**Background**
Households with rooftop solar want to keep the day's surplus for the evening and to run the house through a power cut. They need a stackable LiFePO4 home storage battery with its own inverter. It stands against a wall in a utility room or garage. Two installers carry it in piece by piece and set it up on site.

**Goals**
- Store at least 13 kWh.
- Supply 4.5 kW continuously at 230 V, 50 Hz, with or without the grid.
- Charge from a 4.5 kW solar array with strings of 220 to 400 V, and from the mains.
- No section to carry weighs more than 55 kg.
- Sections join and part with hand tools. They cannot be joined the wrong way round.
- Each battery section shows its charge and any fault at the front.
- The finished stack rolls out from the wall on a level floor, and stands firm in use.

**Constraints**
- 1,500 units a year.
- At most 650 mm wide, 460 mm deep and 900 mm high, over everything that sticks out in use.
- At most 190 kg in all.
- It must not tip when tilted 10 degrees in any direction, even on its wheels.
- Dry indoor rooms up to 35 °C. Protection IP20, with a protective earth.
- It connects to a single-phase supply with a 32 A limit.
- Mains and load cables of up to 3 × 6 mm², 10 to 15 mm in outside diameter, and two single solar wires enter at the rear. Meter and data cables have RJ45 plugs.

---

## What the brief turns into

I rate the inverter at 5 kW, to keep some reserve over 4.5 kW, and allow 450 W of losses. Sixteen cells in series fall to 46.4 V when nearly empty, so the battery bus carries (5,000 + 450) / 46.4 = 117 A. All of it crosses the joint right below the inverter.

The other hard limit is weight. A 100 Ah cell of 160 × 50 × 116 mm weighs 1.95 kg and holds 0.32 kWh, so 13 kWh needs at least 41 cells, or 80 kg of cells alone.

## Dividing 13 kWh into liftable pieces

| Choice | Option | Sized at the limits | Verdict |
|---|---|---|---|
| Sections | Two modules | 21 cells each: 41 kg, plus about 15 kg of case = 56 kg; 67 V | Too heavy |
| | **Three modules of 16 cells** | 31 kg of cells, about 46 kg in all | Chosen |
| Bus | Modules in series | 39 A, but 154 V at the joints; one dead module stops all | Loses |
| | **Modules in parallel** | 117 A, at most 57.6 V | Chosen |
| Cells | One row of 16 | 807 mm long; 650 allowed | Does not fit |
| | **Two rows of eight** | 404 × 326 mm | Chosen |
| Structure | Rack with drawers | Any module comes out alone, but a full-height frame must be carried in first | Loses |
| | **Cases that carry each other** | No frame | Chosen |
| Joint | Cables between tiers | Six heavy cables on site, which can be crossed | Loses |
| | **Contacts that mate as a tier is lowered** | Needs accurate guidance | Chosen |

The stack is a 102 mm base, three modules of 186 mm and a 126 mm inverter: 786 mm.

## Finding the contacts blind

Four bosses, 48 mm tall, stand on the base and on each module, and enter sleeves of 15 mm bore in the tier above. Their full diameter reaches 26 mm into the sleeves at rest, so the tier is centred before any power contact touches. The two bosses beside the connector are 14 mm thick and locate. The far two are 13 mm and only stop rotation. The bosses are spaced 250 mm apart on one side and 280 mm on the other, so a tier cannot go on backwards.

The socket housing floats 0.7 mm each way, more than the 0.5 mm play of the bosses. As a tier is lifted, the pilot parts at about 3 mm, power at 5 and earth at 11. The loss of the pilot tells every module below to switch off. Insulating tips cover the ends of the power pins.

Four M5 screws per tier pass through the side walls into grooves in the bosses and lock the stack.

The inverter's power pins are 8 mm copper, and 7.6 mm at the circlip groove: 117 A / 45 mm² = 2.6 A/mm².

## Cells that swell, terminals that must not pull

Each row is pressed between hollow end plates by two steel hoops. Foam pads, 10 mm free and 6.5 mm pressed, take up scatter and swelling at about 3 kN. The hoops see 3,000 / (4 × 0.8 × 16) = 59 MPa when new. The links have a hump that gives. The terminal posts slide 2.5 mm either way with the end cells, so less of the swelling reaches the welds. The force left on them, and the hoops' stress once the cells have swollen, must be worked out before release.

## From 51 V to mains

Two transformers have their primaries in parallel and their secondaries in series. With 3 and 12 turns, 51.2 V becomes 51.2 × 4 × 2 = 410 V. A nearly empty battery gives 46.4 × 8 = 371 V, still above the 325 V peak of 230 V. On mains at 253 V the peak is 358 V, so the drops under load have yet to be calculated.

Eighteen transistors and two diodes sit on two finned sinks. From their ratings, the front sink takes 15 + 38 + 4 × 28 + 4 × 16 = 229 W, and the rear one 15 + 38 + 8 × 8 = 117 W. Hence fins of 42 mm in front and 28 mm at the rear. Two 92 mm fans draw air through a duct over both. At an estimated 107 m³/h, 450 W warms the air by about 13 K.

## Pieces and how they are made

| Pieces | Material | Process, and what it asks |
|---|---|---|
| Lids, base tray | Steel DC01, 1.2 | Drawn; one outline, 560 × 365, R26, so one die makes 7,500 pans a year |
| Walls, floors, doublers, base channels | DC01, 1.2 to 2 | Laser, bend, weld, powder; inside radius equals thickness, except at the walls' four rolled corners |
| Bus frame, breaker stand, fan plate | Galvanised DX51D, 1.5 to 3 | Laser and bend |
| Bosses; sleeves and seats | 11SMnPb30; S235 | Turned; the welded seats are tapped after welding, in a jig |
| Cell links, terminal bars | Aluminium 1050, 2 | Stamped; 63,000 links a year pay for a die |
| Bus rods and power pins; earth rods and pin | Copper; brass | Turned and plated |
| Bridges and bars | Copper, 2.5 | Laser, tin |
| Connector housings, terminal posts | PBT-GF30 V0 | Moulded, with draft |
| Link carriers, display frame | PC-ABS V0 | Moulded, ribs at 1° draft |
| End plates, heat sinks | 6063-T6 | Extruded; the fins taper |
| Terminal cover, air duct, bar guard | PC V0 sheet | Cut and folded; no mould |
| Liners, pads, gaskets | PC film, foam, silicone | Die cut |
| Circuit boards | FR4 | Etched and assembled |

Bought: cells, breakers, fuses, fans, transistors, contact bands, folding handles for the modules, and levelling castors with a foot beside each wheel.

## Order of assembly

1. Weld the cases, tap the seats, coat.
2. Fit each module's lamps, connector, breaker and management board.
3. Press and hoop the rows, weld their links, lower and bolt them in, then wire them, minus last.
4. Close the lids and fit the bosses.
5. Build the inverter's power stage outside its case, lower it in, then wire and close.
6. On site, place the base, lower its feet, stack the tiers and lock each.

## Check against the brief

| Target | Verdict |
|---|---|
| 13 kWh | Met: 48 × 3.2 V × 100 Ah = 15.36 kWh nominal |
| 4.5 kW output | Rated 5 kW; to be tested with and without the grid |
| 4.5 kW solar, 220 to 400 V | 220 V × 22 A = 4.8 kW, and up to 450 V at the input, by rating; to be tested, as is mains charging |
| Section under 55 kg | Estimated 46 kg; to be weighed |
| Hand tools, no wrong joining | Met: four screws a tier, unequal boss spacing |
| Charge and fault display | Met: four charge lamps, run and alarm on each module |
| 650 × 460 × 900 mm | Met: 572 × 410 × 793 with screw heads, terminal cover and feet fully down; the 460 mm leave data plugs and their cables 93 mm behind the inverter's rear wall |
| 190 kg | Estimated 3 × 46 + 16 + 7 = 161 kg; to be weighed |
| 10° tilt | Met by calculation: wheels turned inward stand 85 mm from the middle, centre of mass about 400 mm up, so 12° |
| Rolls, stands firm | To be tested: 40 kg a castor on average on a level floor, 161 / 2 = 81 if it rocks on two, rated 150. Feet lift the wheels 7 mm |
| 35 °C room | Not shown: only the warming of the air is calculated. The temperatures of transistors, chokes and cells need a sum, then a test |
| IP20, earth | Guards and an earth path to each case are there; test finger still to be tried |
| Supply and cables | Glands take 9 to 17 mm, the solar one with a two-hole seal, and the data ports are RJ45: met. Holding the supply under 32 A: to be tested |

Trade-offs I accept:
- The lowest module comes out only after everything above it.
- The nominal mass in the specification, 161 kg, is my own estimate and must be corrected after weighing.
- If the stack rocks on two diagonal castors, each carries half of it: 81 kg, or 95 at the 190 kg allowed. On a floor that merely looks level, castors rated 60 could break and tip the stack onto someone. So I take ones rated 150, with 50 mm wheels, which cost 12 mm of height. The base is still placed first and loaded there, and the full stack moves only on level floors.
- The air slots and open ports rule out splash protection.
- The breakers should be off before a tier is lifted. The pilot contact is the back-up for someone who forgets. It is not yet shown that the modules switch off within the 2 mm of lift before power parts; their delay must be set against the fastest lift.
- The solar isolator and residual current devices are left to the installer.
- The large sheet edges are broken by hand, which costs labour that I have not estimated.

design.py (build123d, millimetres) builds the pieces and their assembly, and ends with product, the parts list, where each made piece names the folder of its shop programs. Its other words: bodies: what moves as one, the first standing still; joins: how the copies of a body hold; joints: a tree, each at 0 in the pose drawn; stops: copies that meet at the end of a range; couples: gears, screws, belts and cables; order: each copy with the way it comes from, and how far; show: about six seconds of the product at work; yearly: how many are made in a year; spec: the ratings, loads, sizes and flows of such a product; drives: what moves each axis; tools: tool points with their payload; harnesses: wires and cables with their ends, holds and runs, cut to length. Part 1 of 5:

FILE: design.py
"""Stackable LiFePO4 home battery: a castor base, three modules of 5.12 kWh and a 5 kW inverter."""

import math

from build123d import *


# Outline of the stack. Heights in a tier count from its lower edge.
WIDTH, DEPTH, CORNER = 560, 365, 26
BASE_TOP, BASE_H = 102, 20
MODULES, TIER_H, BAND_H = 3, 186, 9
INVERTER_H, RIM_H, RIM_GAP = 126, 12.5, 0.5
INVERTER_WALL_H = INVERTER_H - RIM_H - RIM_GAP
SKIN, PLATE, HEAVY, THICK = 1.2, 1.5, 2, 3  # sheet thicknesses; inside radii equal them
EDGE_BREAK = 0.2  # brushed onto the cases' cut edges where a hand meets them
FILM, BOARD = 0.5, 1.6
BATTERY_INSET, INVERTER_INSET = 2, 0.2  # walls inside the lids' outline
BATTERY_X, BATTERY_Y = WIDTH / 2 - BATTERY_INSET, DEPTH / 2 - BATTERY_INSET
INVERTER_X, INVERTER_Y = WIDTH / 2 - INVERTER_INSET, DEPTH / 2 - INVERTER_INSET
FLAT_X, FLAT_Y = WIDTH / 2 - CORNER - 2, DEPTH / 2 - CORNER - 2  # half lengths of the flanges
SEAM_X, SEAM = -232, 0.2  # butt weld in the rear wall
CLEAR = {3: 3.4, 4: 4.5, 5: 5.5, 6: 6.6, 8: 9}
TAP_DRILL = {3: 2.5, 4: 3.3}
CLINCH = {3: (4.2, 6.3, 1.5), 4: (5.4, 7.9, 2), 6: (8.7, 11, 4)}  # hole, body, height
CONICAL = {6: (6.4, 14, 1.5), 8: (8.4, 18, 2)}  # DIN 6796 washers, drawn tightened: bore, outside, thickness
SPLIT = {3: (3.1, 6.2, 0.8), 5: (5.1, 9.2, 1.2)}  # DIN 127 B washers, likewise, and as closed rings
STANDOFF_D, M4_STANDOFF_D, WELD_POST_H, WELD_POST_FLANGE, WELD_NUT_PILOT = 4.2, 7.1, 8, 7.5, 7
MOUNT_W, MOUNT_H = 19, 4.5  # cable tie mounts
FOOT_SCREW = 11  # from the back of an angle to the screws in its foot
DRAFT, ROOT_R = 1, 0.5  # of moulded ribs and tubes

# Cases
FLOOR, FLOOR_RELIEF, FLOOR_SIDE = 15, 4, 110  # last: half length of the side flanges, which end short of the sleeves
UNDERFLOOR = FLOOR - PLATE
RIB_XS, RIB_W, RIB_L = {"Battery": (-130, 70), "Inverter": (-172, 78)}, 30, 350
LID_RIB_XS, LID_RIB_H, LID_RIB_L = (-65, 65), 10, 330
GASKET, GASKET_GAP = 1.5, 1
SHIMS, STOP_PLAY = {4: 8, 6: 12}, 0.4  # DIN 988 rings in the gasket's holes carry the tiers above
FLANGE_TOP = TIER_H - SKIN - GASKET_GAP
FLANGE_SIDE, FLANGE_FRONT = 23, 14.5
FLANGE_NOTCH = (7, 118)  # on the left, for the rows' terminal posts to pass
SHOULDER = FLANGE_TOP - 3  # top of a battery wall's corners
LID_SCREW_XS = (-195, 0, 195)
LID_SCREWS = [(x, y) for x in LID_SCREW_XS for y in (-172, 172)]
RIM_SCREW_Z, RIM_HOLE, RIM_SINK = INVERTER_H - 7.5, 4, 5.6
LID_RAIL_L, LID_RAIL_H, LID_RAIL_W = 440, 25, 12
LID_RAIL_NUTS = [(x, RIM_SCREW_Z - INVERTER_H + SKIN) for x in LID_SCREW_XS]
GAS_VENT_Z, GAS_VENTS, GAS_VENT_L, MEMBRANE, MEMBRANE_T = 160, 12, 20, (104, 30), 0.3
SLOT_W, SLOT_PITCH, AIR_PITCH = 4, 8, 7
AIR_SLOTS = [*[((y, 70), 12, 66) for y in (-111, 111)], ((0, 41), 19, 38)]  # beside and under the inverter's handles: middle, count, length

# Locating bosses, their sleeves and locks; the unequal spacing keeps a tier from going on backwards
BOSS_X = 264
BOSSES = [(-BOSS_X, -125), (BOSS_X, 140), (-BOSS_X, 125), (BOSS_X, -140)]
BOSS_D, BOSS_H, BOSS_PLAY, GROOVE_D, GROOVE_W = 14, 48, 1, 7, 6
RELIEVED_D = 13  # the two bosses beside the connector locate a tier; the far two only keep it from turning
BOSS_TIP, BOSS_NOSE, BOSS_STUD, BOSS_CHAMFER, RELIEF_D, RELIEF_W, TOMMY_D, TOMMY_Z = 6, 8, 10, 0.7, 4.6, 2, 5, 7
GUIDE_D, GUIDE_L, GUIDE_FIT, GUIDE_MOUTH, GUIDE_HOLE = 18, 32, 0.2, 1, 5.3
SEAT_PLAY = 0.6  # in the sheets' holes: one welding jig places all sleeves and seats, and guides the seats' taps
SEAT_HOLE, SEAT_SPIGOT = CLEAR[6] + SEAT_PLAY, BOSS_D + BOSS_PLAY - 0.1
LOCK_Z, LIFT = 24, 80
LOCK_TURNS, LOCK_OUT_TURNS = 6, 15  # until the screw clears its boss, and until it leaves its nut

# Handles: pockets in the inverter, folding bails in a module
HANDLE_L, HANDLE_H, HANDLE_DEPTH, HANDLE_WALL, HANDLE_SCREWS = 100, 30, 30, 3, [(-59, 0), (59, 0)]
HANDLE_R, HANDLE_PLAY, HANDLE_DRAFT, HANDLE_FLANGE = 6, 0.6, 1.5, (132, 42)
DISH, DISH_FLANGE, DISH_DEPTH, DISH_T, DISH_SCREWS = (128, 76), (160, 108), 12, 1.2, [(u, v) for u in (-72, 72) for v in (-46, 46)]
BAIL_D, BAIL_W, BAIL_L, BAIL_R, BAIL_SWING, KNUCKLE_L = 8, 112, 56, 12, 90, 86
BAIL_PIVOT = (0, (DISH[1] - BAIL_D) / 2 - DISH_T, BAIL_D / 2 + DISH_T - DISH_DEPTH)
HANDLE_SEATS = {"Battery": (DISH, DISH_SCREWS, 116), "Inverter": ((HANDLE_L, HANDLE_H), HANDLE_SCREWS, 88)}  # cut-out, screws, height
DOUBLERS = {"Battery": (176, 124, 32), "Inverter": (138, 48, 0)}  # length, height, and how much further it reaches down

# Lamps of a module: alarm, run, an empty place, four for the charge
LAMP_X, LAMP_PITCH, LAMP_Z = 17, 23.5, 168
LAMP_XS = [LAMP_X + k * LAMP_PITCH for k in (-3, -2, 0, 1, 2, 3)]
PIPE_D, PIPE_HEAD = 3, 3.8
PIPE_HOLE, PIPE_SEAT, PIPE_L, PIPE_GRIP = 3.3, 3.2, 7.5, 3
LAMP_BOARD, LAMP_POSTS = (172, 16), [(k * LAMP_PITCH, 0) for k in (-2.5, 2.5)]  # midway between two lamps
LAMP_HOOD, HOOD_T, HOOD_H = (154, 14), 1.5, 6.5

# Display
DISPLAY_X, DISPLAY_Z, OVERLAY = 132.5, 59, (102, 83)
WINDOW, WINDOW_Z = (55, 29), 72
KEY_PITCH, KEY_Z, KEY_D, KEY_TRAVEL, STATUS_Z = 15, 31, 6, 0.25, 44.5
KEY_HOLE, STATUS_HOLE = KEY_D + 1, 4.5
KEYS = [(DISPLAY_X + k * KEY_PITCH, KEY_Z) for k in (-1.5, -0.5, 0.5, 1.5)]
STATUS_LAMPS = [(DISPLAY_X + k * KEY_PITCH, STATUS_Z) for k in (-1, 0, 1)]
LCD, DISPLAY_BOARD, DISPLAY_FRAME, FRAME_PLAY = (62, 36), (96, 74), (100, 76), 1
DISPLAY_POSTS = [(x, y) for x in (-43, 43) for y in (-31, 31)]

# Levelling castors
CASTOR_X, CASTOR_Y, CASTOR_H = 209, 121, 84
CASTORS = [(-CASTOR_X, -CASTOR_Y, 10), (CASTOR_X, -CASTOR_Y, 220), (-CASTOR_X, CASTOR_Y, 0), (CASTOR_X, CASTOR_Y, 180)]  # x, y, bearing of the wheel
CASTOR_PLATE, CASTOR_PLATE_T, CASTOR_HOLES = 73, 3, 58
WHEEL_D, WHEEL_W, TRAIL, AXLE_D = 50, 22, 36, 8
BELL_D, BELL_NECK, BELL_Z, BELL_TOP, CHEEK = 52, 42, 10, 74, 6
FOOT_X, FOOT_D, FOOT_Z, FOOT_TRAVEL, FOOT_PITCH = -5, 30, 8, 15, 1.25
THUMB_D, THUMB_Z, THUMB_H = 36, 57, 8
CHANNEL_L, CHANNEL_CROWN, CHANNEL_W, CHANNEL_CORNER = 548, 80, 106, 7
SEAT_H = BASE_TOP - SKIN - CASTOR_H - HEAVY  # a boss's seat spans from the channel's crown to the tray
COLUMN_L = FLANGE_TOP - SKIN - SEAT_H - UNDERFLOOR  # a module's sleeves reach up to the seats

# Cells, in two hooped rows of eight
CELL_L, CELL_T, CELL_H, CELLS = 160, 50, 116, 8
POLE_PITCH, POLE_D, POLE_H, VENT_L, VENT_W = 97, 16, 2.6, 25.6, 20
CELL_LID, POLE_SHANK, POLE_HEAD = 2, 8, 12
MODULE_AMPS = 100
CELL_PITCH, CELL_Z = CELL_T + FILM, FLOOR + FILM
POLE_TOP = CELL_Z + CELL_H + POLE_H
ROW_X, ROW_Y = -33, 83
ROW_L, LINER_W = CELLS * CELL_PITCH - FILM, 2 * ROW_Y + CELL_L + 4
CELL_XS = [ROW_X + (k - (CELLS - 1) / 2) * CELL_PITCH for k in range(CELLS)]
INNER_POLE_Y, OUTER_POLE_Y = ROW_Y - POLE_PITCH / 2, ROW_Y + POLE_PITCH / 2
PAD, PAD_GAP = 10, 6.5  # foam, free and pressed with about 3 kN; it takes up the cells' scatter and swelling
CELL_DRIFT = 2.5  # how far scatter and swelling may move an end cell, either way
CARRIER_T, FENCE_T, FENCE_H, FENCE_GAP, CARRIER_PLAY = 2, 1.4, 5, 44, 1
END_T, END_W, END_H, END_R, END_WALL, END_BOLTS = 12, 162, FILM + CELL_H + CARRIER_T, 5.5, 2.5, 147
END_SPAN = ROW_L + 2 * PAD_GAP + END_T
END_XS = (ROW_X - END_SPAN / 2, ROW_X + END_SPAN / 2)
ROW_BOLTS = [(x, y + v) for x in END_XS for y in (-ROW_Y, ROW_Y) for v in (-END_BOLTS / 2, END_BOLTS / 2)]
HOOP_T, HOOP_W, HOOP_R, HOOP_GROOVE, HOOP_PLAY, HOOP_ZS = 0.8, 16, 2.4, 1, 0.4, (35, 95)
HOOP_L = END_SPAN + END_T - 2 * HOOP_GROOVE
BRACKET_W, BRACKET_H, TIE_SLOT, TIE_Z = 48, 11, (5, 2), 7
TIE_XS = [*CELL_XS[2::2], CELL_XS[-1] + 25]
LOOM_Y, LOOM_Z = ROW_Y - BRACKET_W / 2 + 4.5, FLOOR + END_H + 8  # the sense wires lie along the inner flange, clear of the vents
SENSOR, SENSED_LINKS, TAP_SPOT = (6, 12, 3), (2, 6), (15, 8)  # tap and thermistor lie on the two sides of a link's hump
LINK_T, LINK_W, LINK_END, HUMP, CREST, SIGHT_D = 2, 26, 11, 5, 8, 4
LINKS = [(x + CELL_PITCH / 2, INNER_POLE_Y if k % 2 else OUTER_POLE_Y) for k, x in enumerate(CELL_XS[:-1])]  # of the rear row
POST_H, POST_D, POST_BASE, POST_SCREWS, POST_CORE = 14.5, 16, 2.8, 28, 7
PALM_Z = FLOOR + END_H + POST_H + LINK_T
END_PORTS, END_THREAD = [(0, 0), *[(0, (s * POLE_PITCH + k * POST_SCREWS) / 2) for s in (-1, 1) for k in (-1, 1)]], 12
END_VOIDS = [(10.25, 11.5), (24.25, 11.5), (POLE_PITCH / 2, 19)]  # middle, length
INSERT_FLATS, INSERT_L, INSERT_FLANGE, INSERT_PROUD = 9, 10, 15, 1.5  # the bar bears on the brass flange: 60 MPa under a flattened washer
CAP_WALL, CAP_ROOM, CAP_SKIRT, CAP_BARB, CAP_NOTCH = 1.5, 12, 4, 0.6, 11
SHUT_OFF = 5  # degrees of lean where a mould's cavity shuts on its core

# Blind-mating stack connector: minus, data, earth, plus
BUS_X, BUS_Y, BUS_PITCH, BUS_SCREWS = 238, 20, 25, 114
MINUS_Y, DATA_Y, EARTH_Y, PLUS_Y = [BUS_Y + k * BUS_PITCH for k in (-1.5, -0.5, 0.5, 1.5)]
BUS_FIXINGS = [(BUS_X, BUS_Y + v) for v in (-BUS_SCREWS / 2, BUS_SCREWS / 2)]
HOUSING, HOUSING_T = (30, 128), 3
SHOULDER_D, SHOULDER_L, SOCKET_FLANGE_T, SOCKET_FLOAT = 5.5, 3.1, 2.7, 0.7  # the socket housing floats on two DIN 923 screws
TOWER_TOP, TOWER_D, TOWER_LIP = 24, 17.2, 2  # above the lid
TOWER_ROOT_R, TOWER_MOUTH_R = 1.2, 3  # where a tower meets its flange, above and below
CUP_MOUTH, CUP_TOP, CUP_D = 1.5, 30, 22.6
ROD_D, PIN_D, POWER_TIP, EARTH_TIP = 12, 8, 3, 1.5
TIP_TOP, SPIGOT_D, SPIGOT_L = POWER_TIP + 6, 4, 4  # an insulating tip keeps fingers and tools off each power pin
ROD_TOP = TIER_H + TOWER_TOP - TOWER_LIP - 0.2
TAP_Z, TAP_FLAT, TAP_L = 41, 3, 24  # the lug's seat on a rod: height of its bolt, distance from the axis, length
FLAT_Z = CUP_TOP + 2
SLEEVE_Z, SLEEVE_L, SLEEVE_T = FLAT_Z + TAP_L + 2, 118, 0.8
PIN_NOSE, HEAD_D, HEAD_FLATS, STUD_CHAMFER, EDGE = 2, 16, 13, 0.8, 0.5
EARTH_NOSE = [(PIN_D - PIN_NOSE, EARTH_TIP), (PIN_D, EARTH_TIP + PIN_NOSE)]  # diameters and heights
POWER_NOSE = [(SPIGOT_D - 2 * EDGE, TIP_TOP - SPIGOT_L), (SPIGOT_D, TIP_TOP - SPIGOT_L + EDGE), (SPIGOT_D, TIP_TOP), (PIN_D - EDGE, TIP_TOP), (PIN_D, TIP_TOP + 2 * EDGE)]
CIRCLIP_GROOVE, CIRCLIP_SLOT, CIRCLIP_T = 7.6, 0.9, 0.8  # DIN 471
SOCKET_D, SOCKET_DEPTH = PIN_D + 0.5, 23
SOCKET_POINT = SOCKET_D / 2 / math.tan(math.radians(70))
LOUVRE_D, LOUVRE_L, LOUVRE_ROOM, LOUVRE_SEAT = 9.2, 12, 12.3, 14
DATA_PLUG_H, DATA_SOCKET_L, DATA_SOCKET_TOP = 10, 20, TIER_H + TOWER_TOP - TOWER_LIP
PLUG_FLAT, SOCKET_FLAT, FLAT_PLAY, FLAT_SLOPE = 3.2, 5.3, 0.05, 0.01  # a flat toward +x keys each data insert to its housing, and the two to each other
FRAME_X, FRAME_W, FRAME_SPAN, FRAME_TOP, FRAME_FOOT = 230, 48, 175, 178, 18
FRAME_FIXINGS = [(FRAME_X + u, BUS_Y + v) for u in (-14, 14) for v in (-FRAME_SPAN / 2 - 10, FRAME_SPAN / 2 + 10)]
FRAME_NOTCH, FRAME_NOTCH_H, FRAME_NOTCH_R = (13, 156), 70, 4  # for the fingers, and the management board's way out
FRONT_GROMMET_Z, REAR_GROMMET_Z, GROMMET_HOLE = 84, 42, 22

# Breakers on EN 60715 rails, and wake switches
RAIL_W, RAIL_H, RAIL_T, RAIL_TROUGH, RAIL_L, RAIL_SCREWS = 35, 7.5, 1, 27, 44, 25
BREAKER_H, BREAKER_D, BREAKER_NOSE, BREAKER_SHOULDER, BREAKER_FOOT, CAGE = 85, 68, 45, 44, 5.5, 5
DC_BREAKER_W, DC_BREAKER_Z = 27, 108
CLAMP_SCREWS, DRIVER_HOLE, HATCH, HATCH_SCREWS, HATCH_RIM = 67, 8, (31, 96), 112, 6.5  # behind the breakers' covers
AC_BREAKER_W, AC_BREAKER_X, AC_BREAKER_Z = 35.6, 175, 80
LOAD_BREAKER_AT, LOAD_BREAKER_CASE, LOAD_BREAKER_TABS = (-220, 80), (14, 29, 31), 16  # thermal, with a reset button
BUSH_D, BUSH_L, BUSH_FLAT, BUSH_PLAY, RESET_D, RESET_TRAVEL = 11, 10, 4.8, 0.3, 6.5, 4
HATCH_FIXINGS = [(0, -HATCH_SCREWS / 2), (0, HATCH_SCREWS / 2)]
RAIL_Y = BUS_Y + FRAME_SPAN / 2
TOGGLE_PIVOT, TOGGLE_SWING = BREAKER_D - 4, 60
ROCKER_CUT, ROCKER_PIVOT, ROCKER_SWING, ROCKER_DEPTH, ROCKER_TABS = (13, 19.2), 1, 20, 12.5, 7
BATTERY_ROCKER, INVERTER_ROCKER = (201, DC_BREAKER_Z), (75, 88)

# Management board on its heat spreader
BMS_X, BMS_Y, BMS_Z, BMS_BOARD = 190, -35, 74, (250, 100)
BMS_PLATE_L, BMS_PLATE_TOP, BMS_FOOT, BMS_STANDOFF = 258, 125, 20, 6
BMS_NOTCHES = [(-57, 38), (85, 44)]  # in the foot, for bus frame and earth wire: start, length
BMS_POSTS = [(u, v) for u in (-120, -50, 50, 120) for v in (-45, 45)]
BMS_FIXINGS = [(BMS_X + 12, y) for y in (-146, -104, 0)]
FUSE_CENTRES, FUSE_TAGS, FUSE_T, FUSE_D, FUSE_L = 42, (55.6, 12.7), 1, 17.7, 26  # BS 88-4
BMS_IN, BMS_OUT = (-105, 34), (-106, -34)
BMS_SWITCHED = (BMS_OUT[0] + FUSE_CENTRES, BMS_OUT[1])
BMS_TERMINALS = [BMS_IN, BMS_SWITCHED, BMS_OUT]
GAP_PAD, GAP_PAD_U = (88, 84), -80  # behind fuse, shunt and transistors
TERMINAL_W, TERMINAL_H, TERMINAL_PIN = 12, 12.5, 1.8
TERMINAL_PINS = [(u, v) for u in (-4.5, 0, 4.5) for v in (-4.5, 0, 4.5) if u or v]
LUGS = {25: (14, 2.5, 7, 9.5, 28), 6: (13, 1.5, 3.8, 5.5, 22)}  # by mm2: palm width, thickness, barrel bore, outside, reach
NARROW_PALM, PALM_END = 10, 12
CASE_EARTH = (197, 115)

# A module's service ports in its rear wall; places along the board count from its middle
PORT_X, PORT_Y, PORT_Z, PORT_BOARD = 105, BATTERY_Y - 24, 153, (100, 44)
PORT_POSTS = [(-45, 12), (45, 12), (-33, -4), (33, -4)]
JACK_US, ADDRESS_U, RESET_U, BUZZER_U = (8, 28), -10, -23, -35
ADDRESS_WINDOW, RESET_HOLE, JACK_RISE, ADDRESS_RISE, RESET_RISE = (12, 7), 4, 8.5, 4.5, 5.5  # middles above the board's underside
PORT_SHELF, PORT_LEG, PORT_SCREWS, PORT_SCREW_Z = 32, 18, 70, 137

# Pin order of a module's plugs, and their headers on the management board
FRONT_NETS = [*[f"C{k}" for k in range(CELLS + 1)], "T1", "GND", "T2", "GND"]
REAR_NETS = [*[f"C{k}" for k in range(CELLS + 1, 2 * CELLS + 1)], "B+", "", "T3", "GND", "T4", "GND"]
LAMP_NETS = ["+3V3", "ALARM", "RUN", "SOC1", "SOC2", "SOC3", "SOC4"]
WAKE_NETS = ["WAKE", "ON"]
UP_NETS = ["CAN_H", "CAN_L", "COM", "FAULT", "PILOT", "ADDR_IN"]  # the pilot parts at 3 of lift, power at 5, earth at 11
DOWN_NETS = [*UP_NETS[:-1], "ADDR_OUT", ""]  # the empty way keys it
PORT_NETS = ["+5V", "GND", "485_TX", "485_RX", "485_SEND", "ADDRESS", "RESET", "BEEP"]
BMS_HEADERS = {"front row": ("J1", FRONT_NETS), "rear row": ("J2", REAR_NETS), "lamps": ("J3", LAMP_NETS),
               "wake": ("J4", WAKE_NETS), "up": ("J5", UP_NETS), "down": ("J6", DOWN_NETS), "ports": ("J10", PORT_NETS)}

# Inverter's power board; places on it count from its middle
POWER_X, POWER_Y, POWER_BOARD, POWER_T = -15, -30, (380, 240), 2
BOARD_STANDOFF = 10
BOARD_Z = UNDERFLOOR + BOARD_STANDOFF
WING, LEDGE = (-217, 86, 30, 177), (30, 120, 160, 136)  # the mains and solar section stands out at the rear: left, front, right, back
APRON = (-195, -138, 88, 86)  # carries the link's capacitors outside the duct, and shuts the duct's floor up to the fans
CANS, CAN_U, CAN_V, CAN_PITCH, CAN_POST_V = 6, -127, -119.5, 39, -133.5
MAINS_SENSOR, SENSOR_NOTCH = (-2.5, 86), (14, 2.5)  # under the duct's rear wall
BARE_POSTS = [(-183, -113), (183, -113), (183, -30), (183, 113), (112, 102), (-81.5, 92)]
LIVE_POSTS = [(-183, -50), (6, 0), *[(CAN_U + (k + 0.5) * CAN_PITCH, CAN_POST_V) for k in range(0, CANS, 2)]]
EARTH_POSTS = [(u, 165) for u in (-209, -121, -40, 22)]
POWER_POSTS = [*BARE_POSTS, *LIVE_POSTS, *EARTH_POSTS]
SINK_U, SINK_V, SINK_L, SINK_H, SPINE, SINK_LIFT = -15, 48, 300, 80, 7, 6
FINS, FIN_T, FIN_TIP, FIN_PITCH, FIN_R = 15, 1.5, 1.1, 5.4, 0.5  # the fins taper, to spare the die's tongues
FIN_L, FRONT_FIN_L = 28, 42  # for 117 W at the rear and 229 W in front
SINK_SCREW_US, DUCT_SCREW_US, SINK_THREAD = (-84, 84), (-140, 140), 8
DUCT_SCREWS = [(u, s * (SINK_V + SPINE / 2)) for u in DUCT_SCREW_US for s in (-1, 1)]
SINK_SCREWS = [(SINK_U + u, s * (SINK_V + SPINE / 2)) for s in (-1, 1) for u in SINK_SCREW_US]
HEX_M, HEX_PITCH, HEX_STUD, HEX_AF = 3, 0.5, 6, 5.5  # brass standoffs, above and below the board
PLAIN_WASHER = (3.2, 7, 0.5)
UNDER_BOARD = BOARD_Z - FLOOR
BAFFLE_Z, BAFFLE_SCREW_ZS = 8, (27, 62)  # above the sinks' feet
CHIPS, CHIP_PITCH, CHIP_Z, CHIP_T, CHIP_PAD, CHIP_PAD_T, CHIP_PAD_Z = 10, 28, 24, 5, (53, 40), 1, 16  # the pad hangs 4 below the sink, behind the leads
CLIP_W, CLIP_T, CLIP_BITE, CLIP_Z = 10, 0.8, 0.4, SINK_H - FIN_T / 2 - 6.5 * FIN_PITCH  # its screw ends between two fins
FRONT_CHIPS = ["Boost diode", "Solar IGBT"] + ["Output IGBT"] * 4 + ["Link IGBT"] * 4  # from the left
REAR_CHIPS = ["Boost diode", "Solar IGBT"] + ["MOSFET"] * 8
CHIP_US = [(k - (CHIPS - 1) / 2) * CHIP_PITCH for k in range(CHIPS)]
CLIP_US = [u + CHIP_PITCH / 2 for u in CHIP_US[::2]]  # two neighbours share a pad and a clip
HOT_U, SENSOR_WINDOW = CHIP_US[1], (16, 10)  # each thermistor lies over the solar transistor, near the outlet
LEAD_US, LEAD_OUT, LEAD_HOLE = (-5.45, 0, 5.45), 2.4, 1.5  # TO-247
LEAD_V = SINK_V - CHIP_PAD_T - LEAD_OUT
TRANSFORMER_US, DC_TERMINAL_U = (41, 103), 170
CHOKES = {-135: {"boost choke": 45}, -66: {"live choke": 225, "neutral choke": 310}}  # by place, from the board up: the bearing of its leads
DC_TERMINALS = [(DC_TERMINAL_U, y - POWER_Y) for y in (MINUS_Y, PLUS_Y)]
COIL_LEADS, CHOKE_PADS, SECONDARY_PADS = 13, 44, 28  # a winding's two ends: their spacing, and their pads' distance from the axis
COILS = {name: (u, turn, CHOKE_PADS, 3) for u, pile in CHOKES.items() for name, turn in pile.items()}  # last: the pads' holes
COILS |= {f"transformer {n}": (u, -90, SECONDARY_PADS, 2.5) for n, u in enumerate(TRANSFORMER_US, 1)}
CHOKE_BOLTS = [(u, 0) for u in CHOKES]
ETD_L, ETD_H, ETD_LEG, ETD_WINDOW, ETD_YOKE = 59.8, 31, 21.65, 44.7, 8.5  # ETD 59, one half
BOBBIN_BORE, BOBBIN_TUBE, BOBBIN_FLANGE, BOBBIN_L, BOBBIN_CHEEK = 22.4, 25, 43.2, 43.6, 1.5
PRIMARY_L, PRIMARY_BUILD, FOIL_W, SECONDARY_L, SECONDARY_BUILD = 38, 4, 36, 24, 3
BARRIER_L, SECONDARY_BORE, WRAP_HOLE, SECONDARY_LEAD_Z = PRIMARY_L - 2 * FILM, BOBBIN_TUBE + 2 * (PRIMARY_BUILD + FILM), 4, 14  # last: above the barrier's lower edge
SECONDARY_D, MARGIN = SECONDARY_BORE + 2 * SECONDARY_BUILD, (BARRIER_L - SECONDARY_L) / 2  # the live foil keeps 6.5 from the ends of barrier and wrap
PRIMARY_Z = ETD_YOKE + (BOBBIN_L - PRIMARY_L) / 2
TAB_W, TAB_T, TAB_TURN, TAB_OUT, TAB_SLOT = 8, 1.2, 25, 24, (9.6, 1.6)
START_TAB_R, FINISH_TAB_R = 13.3, 14.8  # under the foil's first turn, and over its last
RING_D, RING_BORE, RING_H = 57, 26, 30
COIL_D, COIL_BORE, COIL_H, DISC_D, DISC_T = 64, 12, 38, 50, 1.5
CHOKE_SLEEVE_D, CHOKE_WASHER = 11.8, (4.3, 9, 0.8)
CUSHION_D, CUSHION, CUSHION_GAP = 34, 2.5, 2  # silicone, free and pressed
DC_BAR_W, DC_BAR_T, DC_BAR_ENDS, STUD_TOP = 20, 2.5, {6: 7.5, 8: 10}, 52
DC_TERMINAL_X, DC_BAR_Z = POWER_X + DC_TERMINAL_U, BOARD_Z + POWER_T + TERMINAL_H
FUSE_END_X = DC_TERMINAL_X + FUSE_CENTRES
DUCT_X0, DUCT_FRONT, DUCT_REAR, DUCT_H, DUCT_T, DUCT_HOLE = -211, -99, 86, 84.5, 1, 9
DUCT_Z = BOARD_Z + POWER_T + SINK_LIFT + SINK_H
GUARD_X, GUARD_L, GUARD_TOP, GUARD_FOOT, GUARD_T, GUARD_SCREWS = 253, 170, 70, 19, 1.5, 154  # x of the face toward the pins
GUARD_FIXINGS = [(GUARD_X + FOOT_SCREW, BUS_Y + v) for v in (-GUARD_SCREWS / 2, GUARD_SCREWS / 2)]

# Inverter's fans, control board and field terminals
FAN, FAN_T, FAN_HOLES, FAN_BORE, FAN_HUB, FAN_Z = 92, 25, 82.5, 88, 38, 68
FAN_YS = (POWER_Y - 54, POWER_Y + 39)
FAN_PLATE_X, FAN_PLATE_L, FAN_PLATE_TOP, FAN_FOOT = -236.5, 356, 122, 18  # x of the face that carries the fans
FAN_FIXINGS = [(FAN_PLATE_X - FOOT_SCREW, y) for y in (-160, -70, 160)]  # clear of the handle above
CONTROL_X, CONTROL_Y, CONTROL_BOARD = 70, 145, (100, 70)
CONTROL_POSTS = [(u, v) for u in (-45, 45) for v in (-30, 18)]
DATA_PORTS, DATA_PORT, JACK_PEGS, JACK_PEG_BACK = [(45, 32), (95, 32)], (17, 15), 11.43, 7.65  # RJ45
BLOCK_X, BLOCK_Z, BLOCK_POLES, BLOCK_PITCH, BLOCK_SCREWS = -105, 90, 8, 16, 148
BLOCK, BLOCK_T, BLOCK_SLEEVE, BARRIER_T, BARRIER_H = (162, 28), 3, 10, 2.2, 10
PILLAR_D, PILLAR_SEAT, PILLAR_L, PILLAR_HEAD, PILLAR_COLLAR = 9, 8.9, 18, 11, 3
COVER_W, COVER_D, COVER_Z, COVER_TOP, COVER_EAR, COVER_SCREWS, COVER_SCREW_Z = 176, 43, 29, 107, 18, 196, 75
SHELF_W, SHELF_D, SHELF_TOP, SHELF_LEG, GLAND_PITCH, GLAND_OUT, GLAND_HOLE = 170, 39, 33, 18, 50, 22, 25.3
GLANDS = [(k * GLAND_PITCH, GLAND_OUT) for k in (-1, 0, 1)]
EARTH_STUD, MAINS_TIES = (35, 88), {"N": (165, 47), "L": (140, 56)}
LID_BOND, BOND_LOOP, BOND_TIE_Z = (235, -125), 30, 60  # earth tab on the floor; the lid's stands further back, for its slack
BLADE_W, BLADE_T, BLADE_L, BLADE_SLOPE = 6.3, 0.8, 12, 45  # DIN 46244
STAND_W, STAND_TOP, STAND_FOOT, STAND_TIE = 50, 104, 30, (-16, 50)
STAND_FIXINGS = [(AC_BREAKER_X + u, RAIL_Y + 18) for u in (-15, 15)]

# The inverter's field terminals from the left, seen from behind, and the pin order of its plugs
FIELD_NETS = ["MAINS_L", "MAINS_N", "MAINS_PE", "LOAD", "LOAD_N", "LOAD_PE", "PV/IN", "LINK-"]
GATE_NETS = ["BAT_A", "BAT_B", "LINK_A", "LINK_B", "OUT_A", "OUT_B", "BUCK_ON", "BOOST_ON"]
SENSE_NETS = ["V_BAT", "V_PV", "V_LINK+", "V_LINK-", "V_INV", "V_N", "V_MAINS_L", "V_MAINS_N", "I_PV", "I_INV", "T1", "T2"]
GUARD_NETS, RELAY_NETS = ["I_MAINS", "I_BAT", "I_LEAK", "V_PE"], ["GRID_RELAY_1", "GRID_RELAY_2", "INV_RELAY", "BOND_RELAY"]
RIBBON_NETS = ["+5V", "GND", "WAKE", "ON", *RELAY_NETS, "FANS", "ISO_TEST", "STOP", "GND", *GATE_NETS, "TRIP", "PRECHARGE", *GUARD_NETS, *SENSE_NETS, "V_MID", "GND"]
DISPLAY_NETS = ["+3V3", "GND", "SDA", "SCL"]
GROUNDED_NETS = ("COM", "PILOT")  # of the stack bus; only a seated inverter closes the pilot loop
POWER_HEADERS = {"ribbon": "J1", "solar": "J2", "load": "J3", "mains": "J4", "fan 1": "J5", "fan 2": "J6", "T1": "J7", "T2": "J8"}
CONTROL_HEADERS = {"ribbon": "J1", "display": "J2", "stack": "J3", "switch": "J4"}
COIL_ENDS = dict(zip(COILS, (  # pad and net of each winding's two ends
    (("J11", "BOOST"), ("J12", "BUCK")), (("J13", "INV/CHOKE"), ("J14", "L")), (("J15", "RETURN/CHOKE"), ("J16", "N")),
    (("J17", "SERIES"), ("J18", "MIDDLE")), (("J19", "MIDDLE"), ("J20", "D")))))

UPRIGHT = (Align.CENTER, Align.CENTER, Align.MIN)
HANGING = (Align.CENTER, Align.CENTER, Align.MAX)
BEYOND = (Align.MIN, Align.CENTER, Align.MIN)


# Features that many pieces share


def bent(t, *line):
    """The section of a sheet folded along this middle line, with an inside radius of one thickness."""
    points = [Vector(p) for p in line]
    ways = [(b - a).normalized() for a, b in zip(points, points[1:])]
    turns = list(zip(points, [ways[0], *ways], [*ways, ways[-1]]))
    sides = {s: [p + Vector(0, 0, s).cross(a + b) * (t / 2 / (1 + a.dot(b))) for p, a, b in turns] for s in (1, -1)}
    with BuildSketch() as section:
        Polygon(*sides[-1], *reversed(sides[1]), align=None)
        for s, corners in sides.items():
            for corner, (_, a, b) in list(zip(corners, turns))[1:-1]:
                fillet(section.vertices().sort_by_distance(corner)[0], t if a.cross(b).Z * s > 0 else 2 * t)
    return section.sketch


def rounds(d, places):
    with BuildSketch() as sketch:
        with Locations(*places):
            Circle(d / 2)
    return sketch.sketch


def windows(size, places, r=0.4):
    with BuildSketch() as sketch:
        with Locations(*places):
            RectangleRounded(*size, r)
    return sketch.sketch


def slots(middle, count, length, pitch=SLOT_PITCH):
    with BuildSketch() as sketch:
        with Locations(middle), GridLocations(pitch, 0, count, 1):
            SlotOverall(length, SLOT_W, rotation=90)
    return sketch.sketch


def outline(inset):
    with BuildSketch() as sketch:
        RectangleRounded(WIDTH - 2 * inset, DEPTH - 2 * inset, CORNER - inset)
    return sketch.sketch


def pierce(plane, *sketches, depth=3):
    """Cuts the sketches through the sheet that lies at this plane."""
    for sketch in sketches:
        extrude(plane * sketch, amount=depth, both=True, mode=Mode.SUBTRACT)


def pierce_open(part, plane, *sketches):
    """Pierces openings that nothing covers, and breaks their edges on the face that lies in this plane."""
    before = set(part.edges())
    pierce(plane, *sketches)
    chamfer([edge for edge in part.edges() if edge not in before and plane.contains(edge @ 0.5, 0.01)], EDGE_BREAK)


def pair(span, x=0, y=0):
    return [(x - span / 2, y), (x + span / 2, y)]


def square(span, x=0, y=0):
    return pair(span, x, y - span / 2) + pair(span, x, y + span / 2)


def shifted(places, x, y):
    return [(u + x, v + y) for u, v in places]


def turned(*profile):
    """A round piece from its half section (radius, z)."""
    with BuildPart() as part:
        with BuildSketch(Plane.XZ):
            Polygon(*profile, align=None)
        revolve(axis=Axis.Z)
    return part.part


def tube(bore, d, length):
    return turned((bore / 2, 0), (d / 2, 0), (d / 2, length), (bore / 2, length))


def blank(size, t, r, *holes):
    """A flat piece with round corners."""
    with BuildPart() as part:
        with BuildSketch():
            RectangleRounded(*size, r)
            for sketch in holes:
                add(sketch, mode=Mode.SUBTRACT)
        extrude(amount=t)
    return part.part


def roots(part, z):
    """The edges where ribs and tubes rise from the part's face at this height."""
    faces = [face for face in part.faces().filter_by(Plane.XY) if abs(face.center().Z - z) < 0.01]
    return [edge for wire in max(faces, key=lambda face: face.area).inner_wires() for edge in wire.edges()]


# Cases


def pan(height):
    """Lids and base tray are drawn in one die; the top face lies at z = 0."""
    with BuildPart() as room:
        extrude(Plane.XY.offset(-SKIN) * outline(SKIN), amount=-height)
        fillet(room.edges().group_by(Axis.Z)[-1], SKIN)
    with BuildPart() as part:
        extrude(outline(0), amount=-height)
        fillet(part.edges().group_by(Axis.Z)[-1], 2 * SKIN)
        add(room.part, mode=Mode.SUBTRACT)
        chamfer(part.edges().group_by(Axis.Z)[0], EDGE_BREAK)
    return part.part


def handle_seat(kind, hole):
    size, screws, _ = HANDLE_SEATS[kind]
    return windows([side + HANDLE_PLAY for side in size], [(0, 0)], HANDLE_R), rounds(hole, screws)


def wall(kind, inset, height):
    """One strip rolled at four corners, with the seats of handles and lock screws."""
    with BuildPart() as part:
        extrude(outline(inset) - outline(inset + SKIN), amount=height)
        chamfer(part.edges().group_by(Axis.Z)[0], EDGE_BREAK)
        for s in (-1, 1):
            side = Plane.YZ.offset(s * (WIDTH / 2 - inset))
            pierce(side.shift_origin((side.origin.X, 0, HANDLE_SEATS[kind][2])), *handle_seat(kind, CLEAR[4]))
            pierce(side, rounds(WELD_NUT_PILOT, [(y, LOCK_Z) for x, y in BOSSES if x * s > 0]))
    return part.part


def flange_notch():
    return windows((2 * FLANGE_NOTCH[0], FLANGE_NOTCH[1]), [(FLANGE_SIDE - BATTERY_X, 0)], 2)


def seam(y):
    """The gap between a wall's ends; outside, their broken edges make a vee that the weld fills."""
    vee = (SEAM / 2 + EDGE_BREAK) * math.sqrt(2)
    with BuildPart() as gap:
        with Locations((SEAM_X, y, 0)):
            Box(SEAM, 4 * FLANGE_FRONT, TIER_H, align=UPRIGHT)
            Box(vee, vee, TIER_H, rotation=(0, 0, 45), align=UPRIGHT)
    return gap.part


def floor(inset):
    """A pan with its flanges down, spot-welded inside the wall"""
    x, y, z = WIDTH / 2 - inset - SKIN, DEPTH / 2 - inset - SKIN, FLOOR - PLATE / 2
    with BuildPart() as part:
        with BuildSketch(Plane.XY.offset(UNDERFLOOR)):
            add(outline(inset + SKIN))
            with Locations((0, -y), (0, y)):
                Rectangle(2 * (FLAT_X + PLATE), 2 * FLOOR_RELIEF, mode=Mode.SUBTRACT)
            with Locations((-x, 0), (x, 0)):
                Rectangle(2 * FLOOR_RELIEF, 2 * (FLOOR_SIDE + PLATE), mode=Mode.SUBTRACT)
        extrude(amount=PLATE)
        for plane, edge, half in ((Plane.YZ, y, FLAT_X), (Plane.XZ, x, FLOOR_SIDE)):
            for s in (-1, 1):
                leg = s * (edge - PLATE / 2)
                extrude(plane * bent(PLATE, (s * (edge - FLOOR_RELIEF), z), (leg, z), (leg, 0)), amount=half, both=True)
        top = Plane.XY.offset(FLOOR)
        pierce(top, rounds(GUIDE_D + GUIDE_FIT, BOSSES), rounds(CLINCH[4][0], BUS_FIXINGS))
        pierce(top, windows((CUP_D + 2, 3 * BUS_PITCH + CUP_D + 2), [(BUS_X, BUS_Y)], 12))
    return part.part


def make_base_tray():
    with BuildPart() as tray:
        add(pan(BASE_H))
        pierce(Plane.XY, rounds(SEAT_HOLE, BOSSES))
    return tray.part


def channel_seats(side):
    return [(x, y - side * CASTOR_Y) for x, y in BOSSES if y * side > 0]


def base_channel(side):
    low, high, crown = HEAVY / 2, BASE_TOP - SKIN - CASTOR_H - HEAVY / 2, CHANNEL_CROWN / 2
    with BuildPart() as channel:
        hat = bent(HEAVY, (-CHANNEL_W / 2, high), (-crown, high), (-crown, low), (crown, low), (crown, high), (CHANNEL_W / 2, high))
        extrude(Plane.YZ * hat, amount=CHANNEL_L / 2, both=True)
        pierce(Plane.XY, rounds(6, square(CASTOR_HOLES, -CASTOR_X) + square(CASTOR_HOLES, CASTOR_X)))  # for the castors' studs
        pierce(Plane.XY, rounds(SEAT_SPIGOT + SEAT_PLAY, channel_seats(side)))
        chamfer([edge for edge in channel.edges().filter_by(Axis.Z) if abs(edge.center().Y) > CHANNEL_W / 2 - 1], CHANNEL_CORNER)
        underside = channel.faces().filter_by(lambda face: face.normal_at().Z < -0.5 or abs(abs(face.center().Y) - crown - low) < 0.01).edges()
        rim = [edge for edge in underside if abs(edge.center().X) > CHANNEL_L / 2 - CHANNEL_CORNER or abs(edge.center().Y) > CHANNEL_W / 2 - 1]
        chamfer([edge for edge in rim if not edge.is_closed], EDGE_BREAK)
    return channel.part


def make_base_channel():
    return base_channel(-1)


def make_rear_base_channel():
    return base_channel(1)


def make_pin_shield():
    """Covers the base under the lowest module's pins"""
    return blank(HOUSING, FILM, 4)


def make_battery_wall():
    z = FLANGE_TOP - SKIN / 2
    with BuildPart() as part:
        add(wall("Battery", BATTERY_INSET, SHOULDER))
        for plane, edge, width, half in ((Plane.YZ, BATTERY_Y, FLANGE_FRONT, FLAT_X), (Plane.XZ, BATTERY_X, FLANGE_SIDE, FLAT_Y)):
            for s in (-1, 1):
                leg = s * (edge - SKIN / 2)
                extrude(plane * bent(SKIN, (leg, SHOULDER), (leg, z), (s * (edge - width), z)), amount=half, both=True)
        add(seam(BATTERY_Y), mode=Mode.SUBTRACT)
        pierce(Plane.XY.offset(FLANGE_TOP), rounds(CLINCH[4][0], LID_SCREWS), rounds(SEAT_HOLE, BOSSES), flange_notch())
        pierce(Plane.XZ.offset(BATTERY_Y), rounds(PIPE_HOLE, [(x, LAMP_Z) for x in LAMP_XS]))
        rear = Plane.XZ.offset(-BATTERY_Y)
        pierce(rear, windows(HATCH, [(FRAME_X, DC_BREAKER_Z)], 2), windows(ROCKER_CUT, [BATTERY_ROCKER]))
        pierce(rear, rounds(CLINCH[4][0], shifted(HATCH_FIXINGS, FRAME_X, DC_BREAKER_Z)))
        pierce(rear, slots((0, GAS_VENT_Z), GAS_VENTS, GAS_VENT_L), rounds(CLEAR[4], pair(PORT_SCREWS, PORT_X, PORT_SCREW_Z)))
        ports = rear.shift_origin((PORT_X, BATTERY_Y, PORT_Z))
        pierce_open(part, ports, windows(DATA_PORT, [(u, JACK_RISE) for u in JACK_US]), windows(ADDRESS_WINDOW, [(ADDRESS_U, ADDRESS_RISE)]))
        pierce_open(part, ports, rounds(RESET_HOLE, [(RESET_U, RESET_RISE)]))
    return part.part


def make_battery_floor():
    with BuildPart() as part:
        add(floor(BATTERY_INSET))
        pierce(Plane.XY.offset(FLOOR), rounds(CLINCH[6][0], [*ROW_BOLTS, CASE_EARTH]), rounds(CLEAR[4], FRAME_FIXINGS + BMS_FIXINGS))
    return part.part


def rib(height, length):
    """A channel with its back up"""
    x, z = (RIB_W - PLATE) / 2, height - PLATE / 2
    with BuildPart() as part:
        extrude(Plane.XZ * bent(PLATE, (-x, 0), (-x, z), (x, z), (x, 0)), amount=length / 2, both=True)
    return part.part


def make_floor_rib():
    return rib(UNDERFLOOR, RIB_L)


def make_lid_rib():
    return rib(LID_RIB_H, LID_RIB_L)


def make_battery_lid():
    with BuildPart() as lid:
        add(pan(BAND_H))
        pierce(Plane.XY, rounds(CLEAR[4], LID_SCREWS), rounds(CLEAR[6], BOSSES))
        pierce(Plane.XY, rounds(TOWER_D + 4 * SOCKET_FLOAT, [(BUS_X, y) for y in (MINUS_Y, DATA_Y, EARTH_Y, PLUS_Y)]))
    return lid.part


def make_lid_gasket():
    """Against dust and rattle; the case is IP20, and open at its corners, ports and floor."""
    with BuildPart() as gasket:
        with BuildSketch() as frame:
            add(outline(BATTERY_INSET + 2 * SKIN))
            RectangleRounded(2 * (BATTERY_X - FLANGE_SIDE), 2 * (BATTERY_Y - FLANGE_FRONT), 5, mode=Mode.SUBTRACT)
            add(flange_notch(), mode=Mode.SUBTRACT)
            fillet([frame.vertices().sort_by_distance((FLANGE_SIDE - BATTERY_X, y))[0] for y, _ in pair(FLANGE_NOTCH[1])], 2)
        extrude(amount=GASKET)
        pierce(Plane.XY, rounds(SHIMS[4] + STOP_PLAY, LID_SCREWS), rounds(SHIMS[6] + STOP_PLAY, BOSSES))
    return gasket.part


def stacking_boss(d):
    r, neck, low, high = d / 2, GROOVE_D / 2, LOCK_Z - GROOVE_W / 2, LOCK_Z + GROOVE_W / 2
    with BuildPart() as boss:
        add(turned((0, 0), (r, 0), (r, low), (neck, low), (neck, high), (r, high), (r, BOSS_H - BOSS_NOSE), (BOSS_TIP / 2, BOSS_H), (0, BOSS_H)))
        add(turned((0, -BOSS_STUD), (3 - BOSS_CHAMFER, -BOSS_STUD), (3, BOSS_CHAMFER - BOSS_STUD), (3, -RELIEF_W), (0, -RELIEF_W)))  # M6
        Cylinder(RELIEF_D / 2, RELIEF_W, align=HANGING)
        pierce(Plane.XZ, rounds(TOMMY_D, [(0, TOMMY_Z)]), depth=BOSS_D)  # for a tommy bar
    return boss.part


def make_locating_boss():
    return stacking_boss(BOSS_D)


def make_relieved_boss():
    return stacking_boss(RELIEVED_D)


def boss_sleeve(length):
    """Its mouth is flush with the floor's underside. It spans the boss's groove, and its side hole (+x) carries the lock screw"""
    bore, r = (BOSS_D + BOSS_PLAY) / 2, GUIDE_D / 2
    with BuildPart() as sleeve:
        add(turned((bore + GUIDE_MOUTH, 0), (r, 0), (r, length), (bore, length), (bore, GUIDE_MOUTH)))
        pierce(Plane.YZ.offset(r), rounds(GUIDE_HOLE, [(0, LOCK_Z - UNDERFLOOR)]))
    return sleeve.part


def make_boss_sleeve():
    return boss_sleeve(GUIDE_L)


def make_battery_sleeve():
    """A column from floor to flange: a knock on the boss above reaches both sheets in their own planes"""
    return boss_sleeve(COLUMN_L)


def make_boss_seat():
    """Tapped M6 right through; its spigot stands in a module's sleeve or in a base channel"""
    r, spigot = GUIDE_D / 2, SEAT_SPIGOT / 2
    return turned((3, -HEAVY), (spigot - EDGE, -HEAVY), (spigot, EDGE - HEAVY), (spigot, 0), (r, 0), (r, SEAT_H), (3, SEAT_H))

def handle_pocket():
    with BuildPart() as pocket:
        with BuildSketch(Plane.XY.offset(HANDLE_WALL)):
            RectangleRounded(HANDLE_L - 2 * HANDLE_WALL, HANDLE_H - 2 * HANDLE_WALL, HANDLE_R - HANDLE_WALL)
        extrude(amount=-HANDLE_DEPTH, taper=HANDLE_DRAFT)
        fillet(pocket.edges().group_by(Axis.Z)[0], 1)
    return pocket.part


def make_handle():
    """Its flange lies on the wall at z = 0; the pocket bears on the upper edge of the cut-out."""
    with BuildPart() as handle:
        add(blank(HANDLE_FLANGE, HANDLE_WALL, 8, rounds(CLEAR[4], HANDLE_SCREWS)))
        with BuildSketch():
            RectangleRounded(HANDLE_L, HANDLE_H, HANDLE_R)
        extrude(amount=-HANDLE_DEPTH, taper=HANDLE_DRAFT)
        fillet(handle.edges().group_by(Axis.Z)[0], 1 + HANDLE_WALL)
        add(handle_pocket(), mode=Mode.SUBTRACT)
    return handle.part


def make_handle_dish():
    """Its flange lies on the wall at z = 0; its upper side stops the raised bail."""
    _, y, z = BAIL_PIVOT
    with BuildPart() as dish:
        add(blank(DISH_FLANGE, DISH_T, 8, rounds(CLEAR[4], DISH_SCREWS)))
        extrude(windows(DISH, [(0, 0)], HANDLE_R), amount=-DISH_DEPTH)
        pierce(Plane.XY, windows([side - 2 * DISH_T for side in DISH], [(0, 0)], HANDLE_R - DISH_T), depth=DISH_DEPTH - DISH_T)
        extrude(Plane.YZ * windows((BAIL_D + 2 * DISH_T,) * 2, [(y, z)], 4), amount=KNUCKLE_L / 2, both=True)
        pierce(Plane.YZ, rounds(BAIL_D + 0.2, [(y, z)]), depth=KNUCKLE_L / 2)
    return dish.part


def make_handle_bail():
    """Drawn folded, as its spring keeps it."""
    with BuildPart() as bail:
        with BuildSketch(Plane.YZ.shift_origin(BAIL_PIVOT)):
            Circle(BAIL_D / 2)
        sweep(path=Pos(BAIL_PIVOT) * windows((BAIL_W, BAIL_L), [(0, -BAIL_L / 2)], BAIL_R).wire())
    return bail.part


def doubler(kind):
    """Spreads a handle's load into the wall; its y points down"""
    length, height, drop = DOUBLERS[kind]
    with BuildPart() as part:
        extrude(windows((length, height + drop), [(0, drop / 2)], 5), amount=HEAVY)
        pierce(Plane.XY, *handle_seat(kind, CLINCH[4][0]))
    return part.part


def make_battery_doubler():
    return doubler("Battery")


def make_inverter_doubler():
    return doubler("Inverter")


def make_inverter_wall():
    with BuildPart() as part:
        add(wall("Inverter", INVERTER_INSET, INVERTER_WALL_H))
        chamfer(part.edges().group_by(Axis.Z)[-1], EDGE_BREAK)
        add(seam(INVERTER_Y), mode=Mode.SUBTRACT)
        front, rear = Plane.XZ.offset(INVERTER_Y), Plane.XZ.offset(-INVERTER_Y)
        pierce(front, windows((LCD[0] + 1, LCD[1] + 1), [(DISPLAY_X, WINDOW_Z)]), rounds(PIPE_HOLE, STATUS_LAMPS), rounds(KEY_HOLE, KEYS))
        for x in (-INVERTER_X, INVERTER_X):  # air slots
            pierce_open(part, Plane.YZ.offset(x), *[slots(*field, AIR_PITCH) for field in AIR_SLOTS])
        pierce(rear, windows((BREAKER_NOSE + 1, AC_BREAKER_W + 1), [(AC_BREAKER_X, AC_BREAKER_Z)]), windows(ROCKER_CUT, [INVERTER_ROCKER]))
        clamps = [place for s in (-1, 1) for place in pair(CLAMP_SCREWS, AC_BREAKER_X, AC_BREAKER_Z + s * AC_BREAKER_W / 4)]
        pierce(rear, rounds(DRIVER_HOLE, clamps), rounds(CLINCH[4][0], pair(HATCH_SCREWS, AC_BREAKER_X, AC_BREAKER_Z)))
        pierce_open(part, rear, windows(DATA_PORT, DATA_PORTS))
        pierce(rear, rounds(CLEAR[6], [EARTH_STUD]), Pos(LOAD_BREAKER_AT) * bush_section(BUSH_PLAY))
        pierce(rear, windows((BLOCK_POLES * BLOCK_PITCH + 4, 20), [(BLOCK_X, BLOCK_Z)], 3))
        pierce(rear, rounds(CLINCH[4][0], pair(BLOCK_SCREWS, BLOCK_X, BLOCK_Z) + pair(COVER_SCREWS, BLOCK_X, COVER_SCREW_Z)))
    return part.part


def make_inverter_floor():
    posts = shifted(POWER_POSTS, POWER_X, POWER_Y) + shifted(CONTROL_POSTS, CONTROL_X, CONTROL_Y)
    with BuildPart() as part:
        add(floor(INVERTER_INSET))
        top = Plane.XY.offset(FLOOR)
        pierce(top, rounds(STANDOFF_D, posts))
        pierce(top.shift_origin((POWER_X, POWER_Y, FLOOR)), rounds(CLEAR[3], SINK_SCREWS), rounds(M4_STANDOFF_D, CHOKE_BOLTS))
        pierce(top, rounds(CLINCH[4][0], FAN_FIXINGS + GUARD_FIXINGS), rounds(CLEAR[4], STAND_FIXINGS))
    return part.part


def lid_angle():
    with BuildPart() as angle:
        extrude(Plane.YZ * bent(PLATE, (PLATE / 2, -LID_RAIL_H), (PLATE / 2, -PLATE / 2), (LID_RAIL_W, -PLATE / 2)), amount=LID_RAIL_L / 2, both=True)
    return angle.part


def make_lid_rail():
    """Spot-welded inside the inverter's wall (y = 0), with three clinch nuts; the lid lies on it (z = 0)"""
    with BuildPart() as rail:
        add(lid_angle())
        pierce(Plane.XZ, rounds(CLINCH[3][0], LID_RAIL_NUTS))
    return rail.part


def make_inverter_lid():
    with BuildPart() as lid:
        add(pan(RIM_H))
        for s in (-1, 1):
            with Locations(*[Plane((x, s * DEPTH / 2, RIM_SCREW_Z - INVERTER_H), z_dir=(0, s, 0)) for x in LID_SCREW_XS]):
                CounterSinkHole(RIM_HOLE / 2, RIM_SINK / 2, depth=2 * SKIN, counter_sink_angle=90)
    return lid.part


def make_overlay():
    holes = (windows(WINDOW, [(DISPLAY_X, WINDOW_Z)], 0.5), rounds(STATUS_HOLE, STATUS_LAMPS), rounds(KEY_HOLE, KEYS))
    return blank(OVERLAY, FILM, 2, *[Pos(-DISPLAY_X, -DISPLAY_Z) * sketch for sketch in holes])


def hood(size, posts, lamps, *collars):
    """Lies inside the wall (z = 0), round its weld posts. A tube takes each light pipe and shades it from its neighbours"""
    with BuildPart() as part:
        add(blank(size, HOOD_T, 3))
        for section, height in (rounds(PIPE_D + 2 * HOOD_T, lamps), HOOD_H), *collars:
            extrude(Plane.XY.offset(HOOD_T) * section, amount=height - HOOD_T, taper=DRAFT)
        fillet(roots(part, HOOD_T), ROOT_R)
        pierce(Plane.XY, rounds(PIPE_SEAT, lamps), rounds(WELD_POST_FLANGE + FRAME_PLAY, posts), depth=PIPE_GRIP)
        with Locations(*[(x, y, PIPE_GRIP) for x, y in lamps]):
            Cone(PIPE_SEAT / 2, PIPE_HOLE / 2 + 0.1, HOOD_H - PIPE_GRIP, align=UPRIGHT, mode=Mode.SUBTRACT)
    return part.part


def make_lamp_hood():
    return hood(LAMP_HOOD, LAMP_POSTS, [(LAMP_X - x, 0) for x in LAMP_XS])


def make_display_frame():
    """A hood that also surrounds the glass and the keys"""
    glass, lamps, keys = (shifted(points, -DISPLAY_X, -DISPLAY_Z) for points in ([(DISPLAY_X, WINDOW_Z)], STATUS_LAMPS, KEYS))
    seat, guide = [size + FRAME_PLAY for size in LCD], KEY_D + FRAME_PLAY
    collar = windows([size + 2 * HOOD_T for size in seat], glass, 2), HOOD_H
    with BuildPart() as frame:
        add(hood(DISPLAY_FRAME, DISPLAY_POSTS, lamps, collar, (rounds(guide + 2 * HOOD_T, keys), 2 * HOOD_T)))
        extrude(windows(seat, glass, 0.8), amount=HOOD_H, taper=DRAFT, mode=Mode.SUBTRACT)
        pierce(Plane.XY, rounds(guide, keys))
    return frame.part


# Cell rows


def cell_pole(sign):
    """Staked through the cell's lid."""
    r, neck, head, under = POLE_D / 2, POLE_SHANK / 2, POLE_HEAD / 2, -CELL_LID
    with BuildPart() as pole:
        with Locations((sign * POLE_PITCH / 2, 0, CELL_H)):
            add(turned((0, 2 * under), (head, 2 * under), (head, under), (neck, under), (neck, 0), (r, 0), (r, POLE_H), (0, POLE_H)))
    return pole.part


def make_cell():
    with BuildPart() as cell:
        Box(CELL_L, CELL_T, CELL_H, align=UPRIGHT)
        with Locations((0, 0, CELL_H)):
            Box(VENT_L, VENT_W, 1, align=HANGING, mode=Mode.SUBTRACT)
        add([cell_pole(sign) for sign in (-1, 1)], mode=Mode.SUBTRACT)
    return cell.part


def make_separator():
    return blank((CELL_L, CELL_H), FILM, 2)


def make_end_pad():
    return blank((CELL_L - 2 * END_R, CELL_H - 4), PAD, 2)


def make_floor_liner():
    return blank((ROW_L, LINER_W), FILM, 2)


def make_top_liner():
    return blank((END_SPAN + END_T, LINER_W), FILM, 5)
